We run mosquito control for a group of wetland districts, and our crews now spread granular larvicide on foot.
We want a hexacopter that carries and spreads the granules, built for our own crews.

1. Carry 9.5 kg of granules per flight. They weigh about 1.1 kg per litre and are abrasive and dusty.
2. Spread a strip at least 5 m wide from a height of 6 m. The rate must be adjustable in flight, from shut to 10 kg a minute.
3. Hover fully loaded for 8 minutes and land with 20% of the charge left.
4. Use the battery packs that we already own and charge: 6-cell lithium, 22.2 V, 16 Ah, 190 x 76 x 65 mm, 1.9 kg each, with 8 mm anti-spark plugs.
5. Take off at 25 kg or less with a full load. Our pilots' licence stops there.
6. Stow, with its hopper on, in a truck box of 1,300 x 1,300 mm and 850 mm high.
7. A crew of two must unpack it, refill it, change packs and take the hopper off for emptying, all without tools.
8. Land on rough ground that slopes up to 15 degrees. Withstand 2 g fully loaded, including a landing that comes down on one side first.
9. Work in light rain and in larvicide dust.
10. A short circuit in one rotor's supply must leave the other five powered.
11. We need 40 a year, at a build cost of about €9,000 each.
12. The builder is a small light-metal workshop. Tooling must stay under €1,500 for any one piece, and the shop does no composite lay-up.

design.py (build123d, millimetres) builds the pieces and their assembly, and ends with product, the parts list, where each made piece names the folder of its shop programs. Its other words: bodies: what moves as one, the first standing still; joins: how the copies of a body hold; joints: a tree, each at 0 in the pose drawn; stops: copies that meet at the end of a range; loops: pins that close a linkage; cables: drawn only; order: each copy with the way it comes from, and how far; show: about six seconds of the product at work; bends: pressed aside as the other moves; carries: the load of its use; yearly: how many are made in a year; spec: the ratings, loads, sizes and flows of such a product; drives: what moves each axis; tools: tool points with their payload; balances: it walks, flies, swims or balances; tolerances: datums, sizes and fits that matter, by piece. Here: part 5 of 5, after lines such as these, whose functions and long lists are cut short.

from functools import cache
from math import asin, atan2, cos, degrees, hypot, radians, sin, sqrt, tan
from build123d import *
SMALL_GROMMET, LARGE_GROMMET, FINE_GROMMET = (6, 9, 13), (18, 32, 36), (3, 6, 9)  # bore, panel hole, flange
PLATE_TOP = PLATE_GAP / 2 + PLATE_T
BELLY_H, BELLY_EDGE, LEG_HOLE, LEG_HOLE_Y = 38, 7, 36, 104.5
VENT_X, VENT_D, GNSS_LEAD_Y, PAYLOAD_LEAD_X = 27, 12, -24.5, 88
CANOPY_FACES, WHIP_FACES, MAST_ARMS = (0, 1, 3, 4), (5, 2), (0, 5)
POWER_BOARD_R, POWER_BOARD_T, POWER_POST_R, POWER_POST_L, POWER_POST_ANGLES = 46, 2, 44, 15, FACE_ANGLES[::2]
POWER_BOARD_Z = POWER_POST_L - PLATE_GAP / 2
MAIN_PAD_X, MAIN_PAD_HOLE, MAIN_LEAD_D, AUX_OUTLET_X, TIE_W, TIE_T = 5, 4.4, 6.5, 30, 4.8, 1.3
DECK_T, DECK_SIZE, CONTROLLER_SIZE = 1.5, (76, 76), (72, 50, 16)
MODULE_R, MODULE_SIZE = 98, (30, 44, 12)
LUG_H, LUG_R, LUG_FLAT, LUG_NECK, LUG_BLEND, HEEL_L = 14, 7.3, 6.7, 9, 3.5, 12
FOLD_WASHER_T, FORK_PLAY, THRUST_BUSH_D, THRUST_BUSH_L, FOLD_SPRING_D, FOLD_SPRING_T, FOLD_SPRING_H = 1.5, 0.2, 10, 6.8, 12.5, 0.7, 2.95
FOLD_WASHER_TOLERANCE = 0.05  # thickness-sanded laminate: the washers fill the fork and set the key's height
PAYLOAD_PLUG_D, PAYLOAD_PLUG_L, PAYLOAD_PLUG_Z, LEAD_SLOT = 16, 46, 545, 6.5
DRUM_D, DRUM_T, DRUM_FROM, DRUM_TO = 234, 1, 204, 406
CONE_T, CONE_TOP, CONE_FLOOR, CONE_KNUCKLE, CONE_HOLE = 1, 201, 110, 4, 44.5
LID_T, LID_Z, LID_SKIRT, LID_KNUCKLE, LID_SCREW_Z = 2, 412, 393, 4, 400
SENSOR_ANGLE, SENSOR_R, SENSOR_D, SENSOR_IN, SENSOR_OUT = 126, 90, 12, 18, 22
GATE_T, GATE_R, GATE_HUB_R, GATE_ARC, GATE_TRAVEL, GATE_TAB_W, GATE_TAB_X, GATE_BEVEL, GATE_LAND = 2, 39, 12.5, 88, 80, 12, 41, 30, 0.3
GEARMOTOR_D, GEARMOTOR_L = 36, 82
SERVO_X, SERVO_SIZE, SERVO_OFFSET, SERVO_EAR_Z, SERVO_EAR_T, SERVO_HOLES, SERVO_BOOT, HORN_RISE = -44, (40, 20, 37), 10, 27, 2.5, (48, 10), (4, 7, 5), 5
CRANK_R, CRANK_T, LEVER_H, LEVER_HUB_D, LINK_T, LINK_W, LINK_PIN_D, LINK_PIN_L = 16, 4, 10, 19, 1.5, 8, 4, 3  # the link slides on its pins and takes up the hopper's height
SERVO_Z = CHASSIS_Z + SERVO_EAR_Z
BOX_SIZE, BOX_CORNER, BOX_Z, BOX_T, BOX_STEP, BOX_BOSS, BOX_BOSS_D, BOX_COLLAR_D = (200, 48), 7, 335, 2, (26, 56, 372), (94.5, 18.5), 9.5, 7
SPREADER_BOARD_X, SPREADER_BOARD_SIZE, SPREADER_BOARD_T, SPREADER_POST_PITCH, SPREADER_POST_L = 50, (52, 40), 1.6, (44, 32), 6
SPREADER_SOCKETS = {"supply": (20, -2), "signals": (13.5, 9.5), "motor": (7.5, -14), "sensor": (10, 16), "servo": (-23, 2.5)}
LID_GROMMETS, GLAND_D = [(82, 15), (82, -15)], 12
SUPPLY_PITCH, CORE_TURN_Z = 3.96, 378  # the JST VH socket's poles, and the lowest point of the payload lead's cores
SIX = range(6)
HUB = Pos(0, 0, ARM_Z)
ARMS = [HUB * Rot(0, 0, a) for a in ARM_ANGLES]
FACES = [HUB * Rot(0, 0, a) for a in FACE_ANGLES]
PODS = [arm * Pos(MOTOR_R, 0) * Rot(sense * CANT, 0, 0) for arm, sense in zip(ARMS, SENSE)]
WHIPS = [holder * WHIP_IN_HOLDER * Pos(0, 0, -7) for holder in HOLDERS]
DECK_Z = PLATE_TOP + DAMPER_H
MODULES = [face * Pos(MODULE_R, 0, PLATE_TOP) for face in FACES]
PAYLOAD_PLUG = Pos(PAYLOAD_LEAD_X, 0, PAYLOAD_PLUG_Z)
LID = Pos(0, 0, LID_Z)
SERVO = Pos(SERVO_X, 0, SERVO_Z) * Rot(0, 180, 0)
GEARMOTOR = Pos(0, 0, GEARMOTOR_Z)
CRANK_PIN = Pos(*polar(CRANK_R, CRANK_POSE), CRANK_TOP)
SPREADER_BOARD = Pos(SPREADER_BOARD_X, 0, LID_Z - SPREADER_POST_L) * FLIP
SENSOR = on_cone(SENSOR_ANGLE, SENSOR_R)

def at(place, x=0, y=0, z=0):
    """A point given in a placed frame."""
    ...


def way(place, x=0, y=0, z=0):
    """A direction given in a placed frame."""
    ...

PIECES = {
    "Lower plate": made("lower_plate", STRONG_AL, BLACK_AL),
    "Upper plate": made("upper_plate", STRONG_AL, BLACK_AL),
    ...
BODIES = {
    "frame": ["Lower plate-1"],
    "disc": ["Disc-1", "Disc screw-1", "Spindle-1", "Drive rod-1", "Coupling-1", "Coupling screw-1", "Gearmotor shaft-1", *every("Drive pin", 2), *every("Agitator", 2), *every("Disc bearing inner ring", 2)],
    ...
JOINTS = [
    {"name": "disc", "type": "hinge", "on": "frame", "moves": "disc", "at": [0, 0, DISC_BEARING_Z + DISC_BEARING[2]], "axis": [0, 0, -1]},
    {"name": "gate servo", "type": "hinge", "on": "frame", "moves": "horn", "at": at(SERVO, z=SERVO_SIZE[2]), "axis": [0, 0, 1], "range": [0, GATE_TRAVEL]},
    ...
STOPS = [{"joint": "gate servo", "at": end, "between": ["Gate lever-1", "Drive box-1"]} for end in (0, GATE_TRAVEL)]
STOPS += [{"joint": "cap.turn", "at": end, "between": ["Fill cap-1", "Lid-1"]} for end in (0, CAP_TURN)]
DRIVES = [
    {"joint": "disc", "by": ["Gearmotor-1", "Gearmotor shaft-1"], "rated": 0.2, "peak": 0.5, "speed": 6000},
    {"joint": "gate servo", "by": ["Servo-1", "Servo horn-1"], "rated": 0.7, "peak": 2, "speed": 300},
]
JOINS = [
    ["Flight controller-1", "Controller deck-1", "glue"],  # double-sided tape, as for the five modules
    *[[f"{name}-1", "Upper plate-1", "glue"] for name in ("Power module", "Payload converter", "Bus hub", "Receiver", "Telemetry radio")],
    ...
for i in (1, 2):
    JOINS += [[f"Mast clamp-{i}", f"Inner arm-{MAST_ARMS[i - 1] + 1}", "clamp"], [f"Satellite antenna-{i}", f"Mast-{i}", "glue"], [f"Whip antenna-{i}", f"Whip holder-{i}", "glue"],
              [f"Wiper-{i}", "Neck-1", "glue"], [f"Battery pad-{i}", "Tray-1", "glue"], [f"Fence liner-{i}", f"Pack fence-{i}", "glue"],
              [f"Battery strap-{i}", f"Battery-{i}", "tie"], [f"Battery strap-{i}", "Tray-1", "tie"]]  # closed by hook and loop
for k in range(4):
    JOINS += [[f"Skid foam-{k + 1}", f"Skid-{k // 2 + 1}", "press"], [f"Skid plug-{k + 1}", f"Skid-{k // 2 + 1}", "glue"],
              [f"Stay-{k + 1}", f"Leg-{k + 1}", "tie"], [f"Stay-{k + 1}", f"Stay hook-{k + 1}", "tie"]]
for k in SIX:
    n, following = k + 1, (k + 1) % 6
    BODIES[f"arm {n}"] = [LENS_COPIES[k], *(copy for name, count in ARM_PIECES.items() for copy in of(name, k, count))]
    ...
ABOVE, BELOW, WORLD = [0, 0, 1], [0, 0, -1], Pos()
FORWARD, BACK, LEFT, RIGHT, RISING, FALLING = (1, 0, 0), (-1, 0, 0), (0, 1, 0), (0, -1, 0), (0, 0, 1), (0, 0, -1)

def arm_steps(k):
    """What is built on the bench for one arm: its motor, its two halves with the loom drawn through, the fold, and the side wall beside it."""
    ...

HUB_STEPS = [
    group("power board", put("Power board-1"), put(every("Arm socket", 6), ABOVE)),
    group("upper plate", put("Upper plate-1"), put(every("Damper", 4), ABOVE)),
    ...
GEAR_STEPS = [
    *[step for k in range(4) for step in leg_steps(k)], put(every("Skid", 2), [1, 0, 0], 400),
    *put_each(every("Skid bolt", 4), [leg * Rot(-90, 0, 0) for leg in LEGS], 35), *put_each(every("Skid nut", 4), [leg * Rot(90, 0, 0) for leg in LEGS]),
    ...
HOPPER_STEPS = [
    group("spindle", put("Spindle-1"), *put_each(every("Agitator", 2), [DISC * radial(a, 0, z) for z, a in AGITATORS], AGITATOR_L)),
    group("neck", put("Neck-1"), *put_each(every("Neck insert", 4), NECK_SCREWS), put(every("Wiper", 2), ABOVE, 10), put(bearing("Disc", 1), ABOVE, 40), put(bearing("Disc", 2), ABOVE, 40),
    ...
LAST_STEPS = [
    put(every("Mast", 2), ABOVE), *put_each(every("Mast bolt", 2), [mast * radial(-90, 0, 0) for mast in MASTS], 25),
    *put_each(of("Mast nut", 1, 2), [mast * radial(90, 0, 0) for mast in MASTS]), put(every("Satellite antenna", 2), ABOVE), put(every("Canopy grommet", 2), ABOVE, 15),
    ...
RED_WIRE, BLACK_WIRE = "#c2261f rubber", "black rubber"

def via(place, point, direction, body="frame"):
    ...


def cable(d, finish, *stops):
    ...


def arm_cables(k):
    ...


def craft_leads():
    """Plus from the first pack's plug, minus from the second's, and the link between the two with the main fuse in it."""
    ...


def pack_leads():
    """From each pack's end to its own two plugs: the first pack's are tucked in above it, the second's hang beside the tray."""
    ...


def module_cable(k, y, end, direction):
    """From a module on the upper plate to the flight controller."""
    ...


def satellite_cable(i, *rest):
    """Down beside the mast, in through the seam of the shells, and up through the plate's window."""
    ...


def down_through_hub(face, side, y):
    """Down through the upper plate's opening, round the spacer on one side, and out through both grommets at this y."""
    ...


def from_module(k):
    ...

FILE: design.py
def whip_cable(i):
    face = FACES[WHIP_FACES[i]]
    return cable(2, BLACK_WIRE, *from_module(WHIP_FACES[i]), *down_through_hub(face, -1, 0), via(face, (116, 20, -BELLY_H - 14), FORWARD), via(face, (142, 9, -BELLY_H - 19), (1, -1, 0)),
                 ["frame", at(WHIPS[i]), ABOVE])


def spreader_socket(name, direction=RISING, aside=0):
    return via(SPREADER_BOARD * Pos(0, aside), (*SPREADER_SOCKETS[name], SPREADER_BOARD_T + 7), direction)


def payload_core(d, finish, spot, socket, aside=0):
    """Inside the payload lead's sheath from the plug to the gland, then in a half turn up into its socket on the spreader board."""
    end = spreader_socket(socket, FALLING, aside)
    down, up = (Vector(x, y, CORE_TURN_Z) for x, y, _ in (at(PAYLOAD_PLUG, *spot), end[1]))
    rise = Vector(0, 0, (up - down).length / 2)
    return cable(d, finish, via(PAYLOAD_PLUG, spot, FALLING), via(WORLD, down + rise, FALLING), via(WORLD, (down + up) / 2, up - down), via(WORLD, up + rise, RISING), end)


def through_lid(i):
    return [via(LID, (*LID_GROMMETS[i], z), RISING) for z in (-8, 4)]


CABLES = [
    *[lead for k in SIX for lead in arm_cables(k)], *craft_leads(), *pack_leads(),
    *[cable(4, RED_WIRE, via(FACES[k], (AUX_OUTLET_X, 0, POWER_BOARD_Z + POWER_BOARD_T), RISING), via(FACES[k], (40, -5, 21), (1, -0.3, 1)),
            via(MODULES[k], (-MODULE_SIZE[0] / 2, -11, MODULE_SIZE[2] / 2), FORWARD)) for k in (0, 3)],
    module_cable(3, 11, (-CONTROLLER_SIZE[0] / 2, -5.5), FORWARD), module_cable(1, 11, (14, CONTROLLER_SIZE[1] / 2), RIGHT),
    module_cable(WHIP_FACES[0], -11, (14, -CONTROLLER_SIZE[1] / 2), LEFT), module_cable(WHIP_FACES[1], -11, (-14, CONTROLLER_SIZE[1] / 2), RIGHT),
    satellite_cable(0, via(MODULES[1], (-4, -MODULE_SIZE[1] / 2, MODULE_SIZE[2] / 2 + 2), LEFT)),
    satellite_cable(1, via(ARMS[5], (85, 0, PLATE_TOP + 10), BACK), via(HUB, (CONTROLLER_SIZE[0] / 2, -5.5, DECK_Z + 12), BACK)),
    whip_cable(0), whip_cable(1),
    cable(3.4, RED_WIRE, *from_module(0), *down_through_hub(FACES[0], -1, -1.25), via(PAYLOAD_PLUG, (0, -1.25, PAYLOAD_PLUG_L), FALLING)),
    cable(2.4, BLACK_WIRE, via(HUB, (CONTROLLER_SIZE[0] / 2, 16.5, DECK_Z + 9), FORWARD), *down_through_hub(FACES[0], 1, 1.7), via(PAYLOAD_PLUG, (0, 1.7, PAYLOAD_PLUG_L), FALLING)),
    cable(SMALL_GROMMET[0], "#8d8f90 rubber", via(PAYLOAD_PLUG, (0, 0, 0), FALLING), via(LID, (PAYLOAD_LEAD_X, 0, -10), FALLING)),
    payload_core(1.7, RED_WIRE, (0.5, 1.5), "supply"), payload_core(1.7, BLACK_WIRE, (-1.4, 0.3), "supply", SUPPLY_PITCH), payload_core(2.4, BLACK_WIRE, (0.4, -1.3), "signals"),
    cable(1.4, BLACK_WIRE, spreader_socket("servo"), *[via(WORLD, (x, -BOX_SIZE[1] / 2 + BOX_T + 1.2, SERVO_Z - 8), BACK) for x in (20, 0)], via(SERVO, (SERVO_OFFSET - SERVO_SIZE[0] / 2 - SERVO_BOOT[0], 0, SERVO_BOOT[2]), FORWARD)),
    cable(FINE_GROMMET[0], BLACK_WIRE, spreader_socket("motor"), via(LID, (70, 15, -26), FORWARD), *through_lid(0), via(LID, (60, 12, 24), BACK),
          via(GEARMOTOR, (GEARMOTOR_D / 2, 0, GEARMOTOR_L - 8), BACK)),
    cable(FINE_GROMMET[0], BLACK_WIRE, spreader_socket("sensor"), via(LID, (71, -16, -26), FORWARD), *through_lid(1), via(LID, (60, -32, 12), BACK), via(LID, (0, -46, 3), BACK),
          via(LID, (-44, 0, 2.5), LEFT), via(Rot(0, 0, SENSOR_ANGLE), (DRUM_D / 2 - 4, 0, LID_Z + 2.5), FORWARD), via(Rot(0, 0, SENSOR_ANGLE), (DRUM_D / 2 + 6, 0, LID_Z - 8), FALLING),
          via(Rot(0, 0, SENSOR_ANGLE), (DRUM_D / 2 + 6, 0, CONE_TOP - 40), FALLING), via(SENSOR, (0, 0, SENSOR_OUT), FALLING)),
]

SPIN = [f"rotor {k + 1}" for k in SIX]
product = {
    "name": "Mosquito-control hexacopter with granule spreader",
    "yearly": 40,
    "pieces": PIECES,
    "bodies": BODIES,
    "joins": JOINS,
    "joints": JOINTS,
    "stops": STOPS,
    "bends": [["Cap gasket-1", "Lid-1"]],
    "loops": [{"between": ["link", "gate"], "at": at(CRANK_PIN, z=LINK_PIN_L / 2), "axis": [0, 0, 1]}],
    "drives": DRIVES,
    "tools": [{"on": "Cone-1", "at": [0, 0, 280], "payload_kg": 9.5}],
    "balances": True,
    "tolerances": {"Fold washer": {"datums": [[0, LUG_R - 1, 0]], "features": [{"at": [0, LUG_R - 1, FOLD_WASHER_T], "place": FOLD_WASHER_TOLERANCE}]}},
    "cables": CABLES,
    "order": [*[step for k in SIX for step in arm_steps(k)], *HUB_STEPS, *GEAR_STEPS, *HOPPER_STEPS, *LAST_STEPS],
    "show": [
        {"light": True, "seconds": 0.4},
        {"move": dict.fromkeys(SPIN, 720), "seconds": 1.2, "steady": True},
        {"move": {**dict.fromkeys(SPIN, 1800), "disc": 540, "gate servo": GATE_TRAVEL}, "seconds": 1.2, "steady": True},
        {"move": {**dict.fromkeys(SPIN, 3960), "disc": 1980}, "seconds": 2.4, "steady": True},
        {"move": {**dict.fromkeys(SPIN, 5040), "disc": 2520, "gate servo": 0}, "seconds": 1.2, "steady": True},
    ],
    "carries": [{"on": ["Cone-1"], "newtons": 93}],
    "spec": {
        "grams": 15400,
        "volts": 44.4, "watts": 3450,
        "loads": [{"on": "Pod-1", "newtons": 86, "way": way(PODS[0], z=1), "at": at(PODS[0])}],  # one rotor at full thrust
    },
}
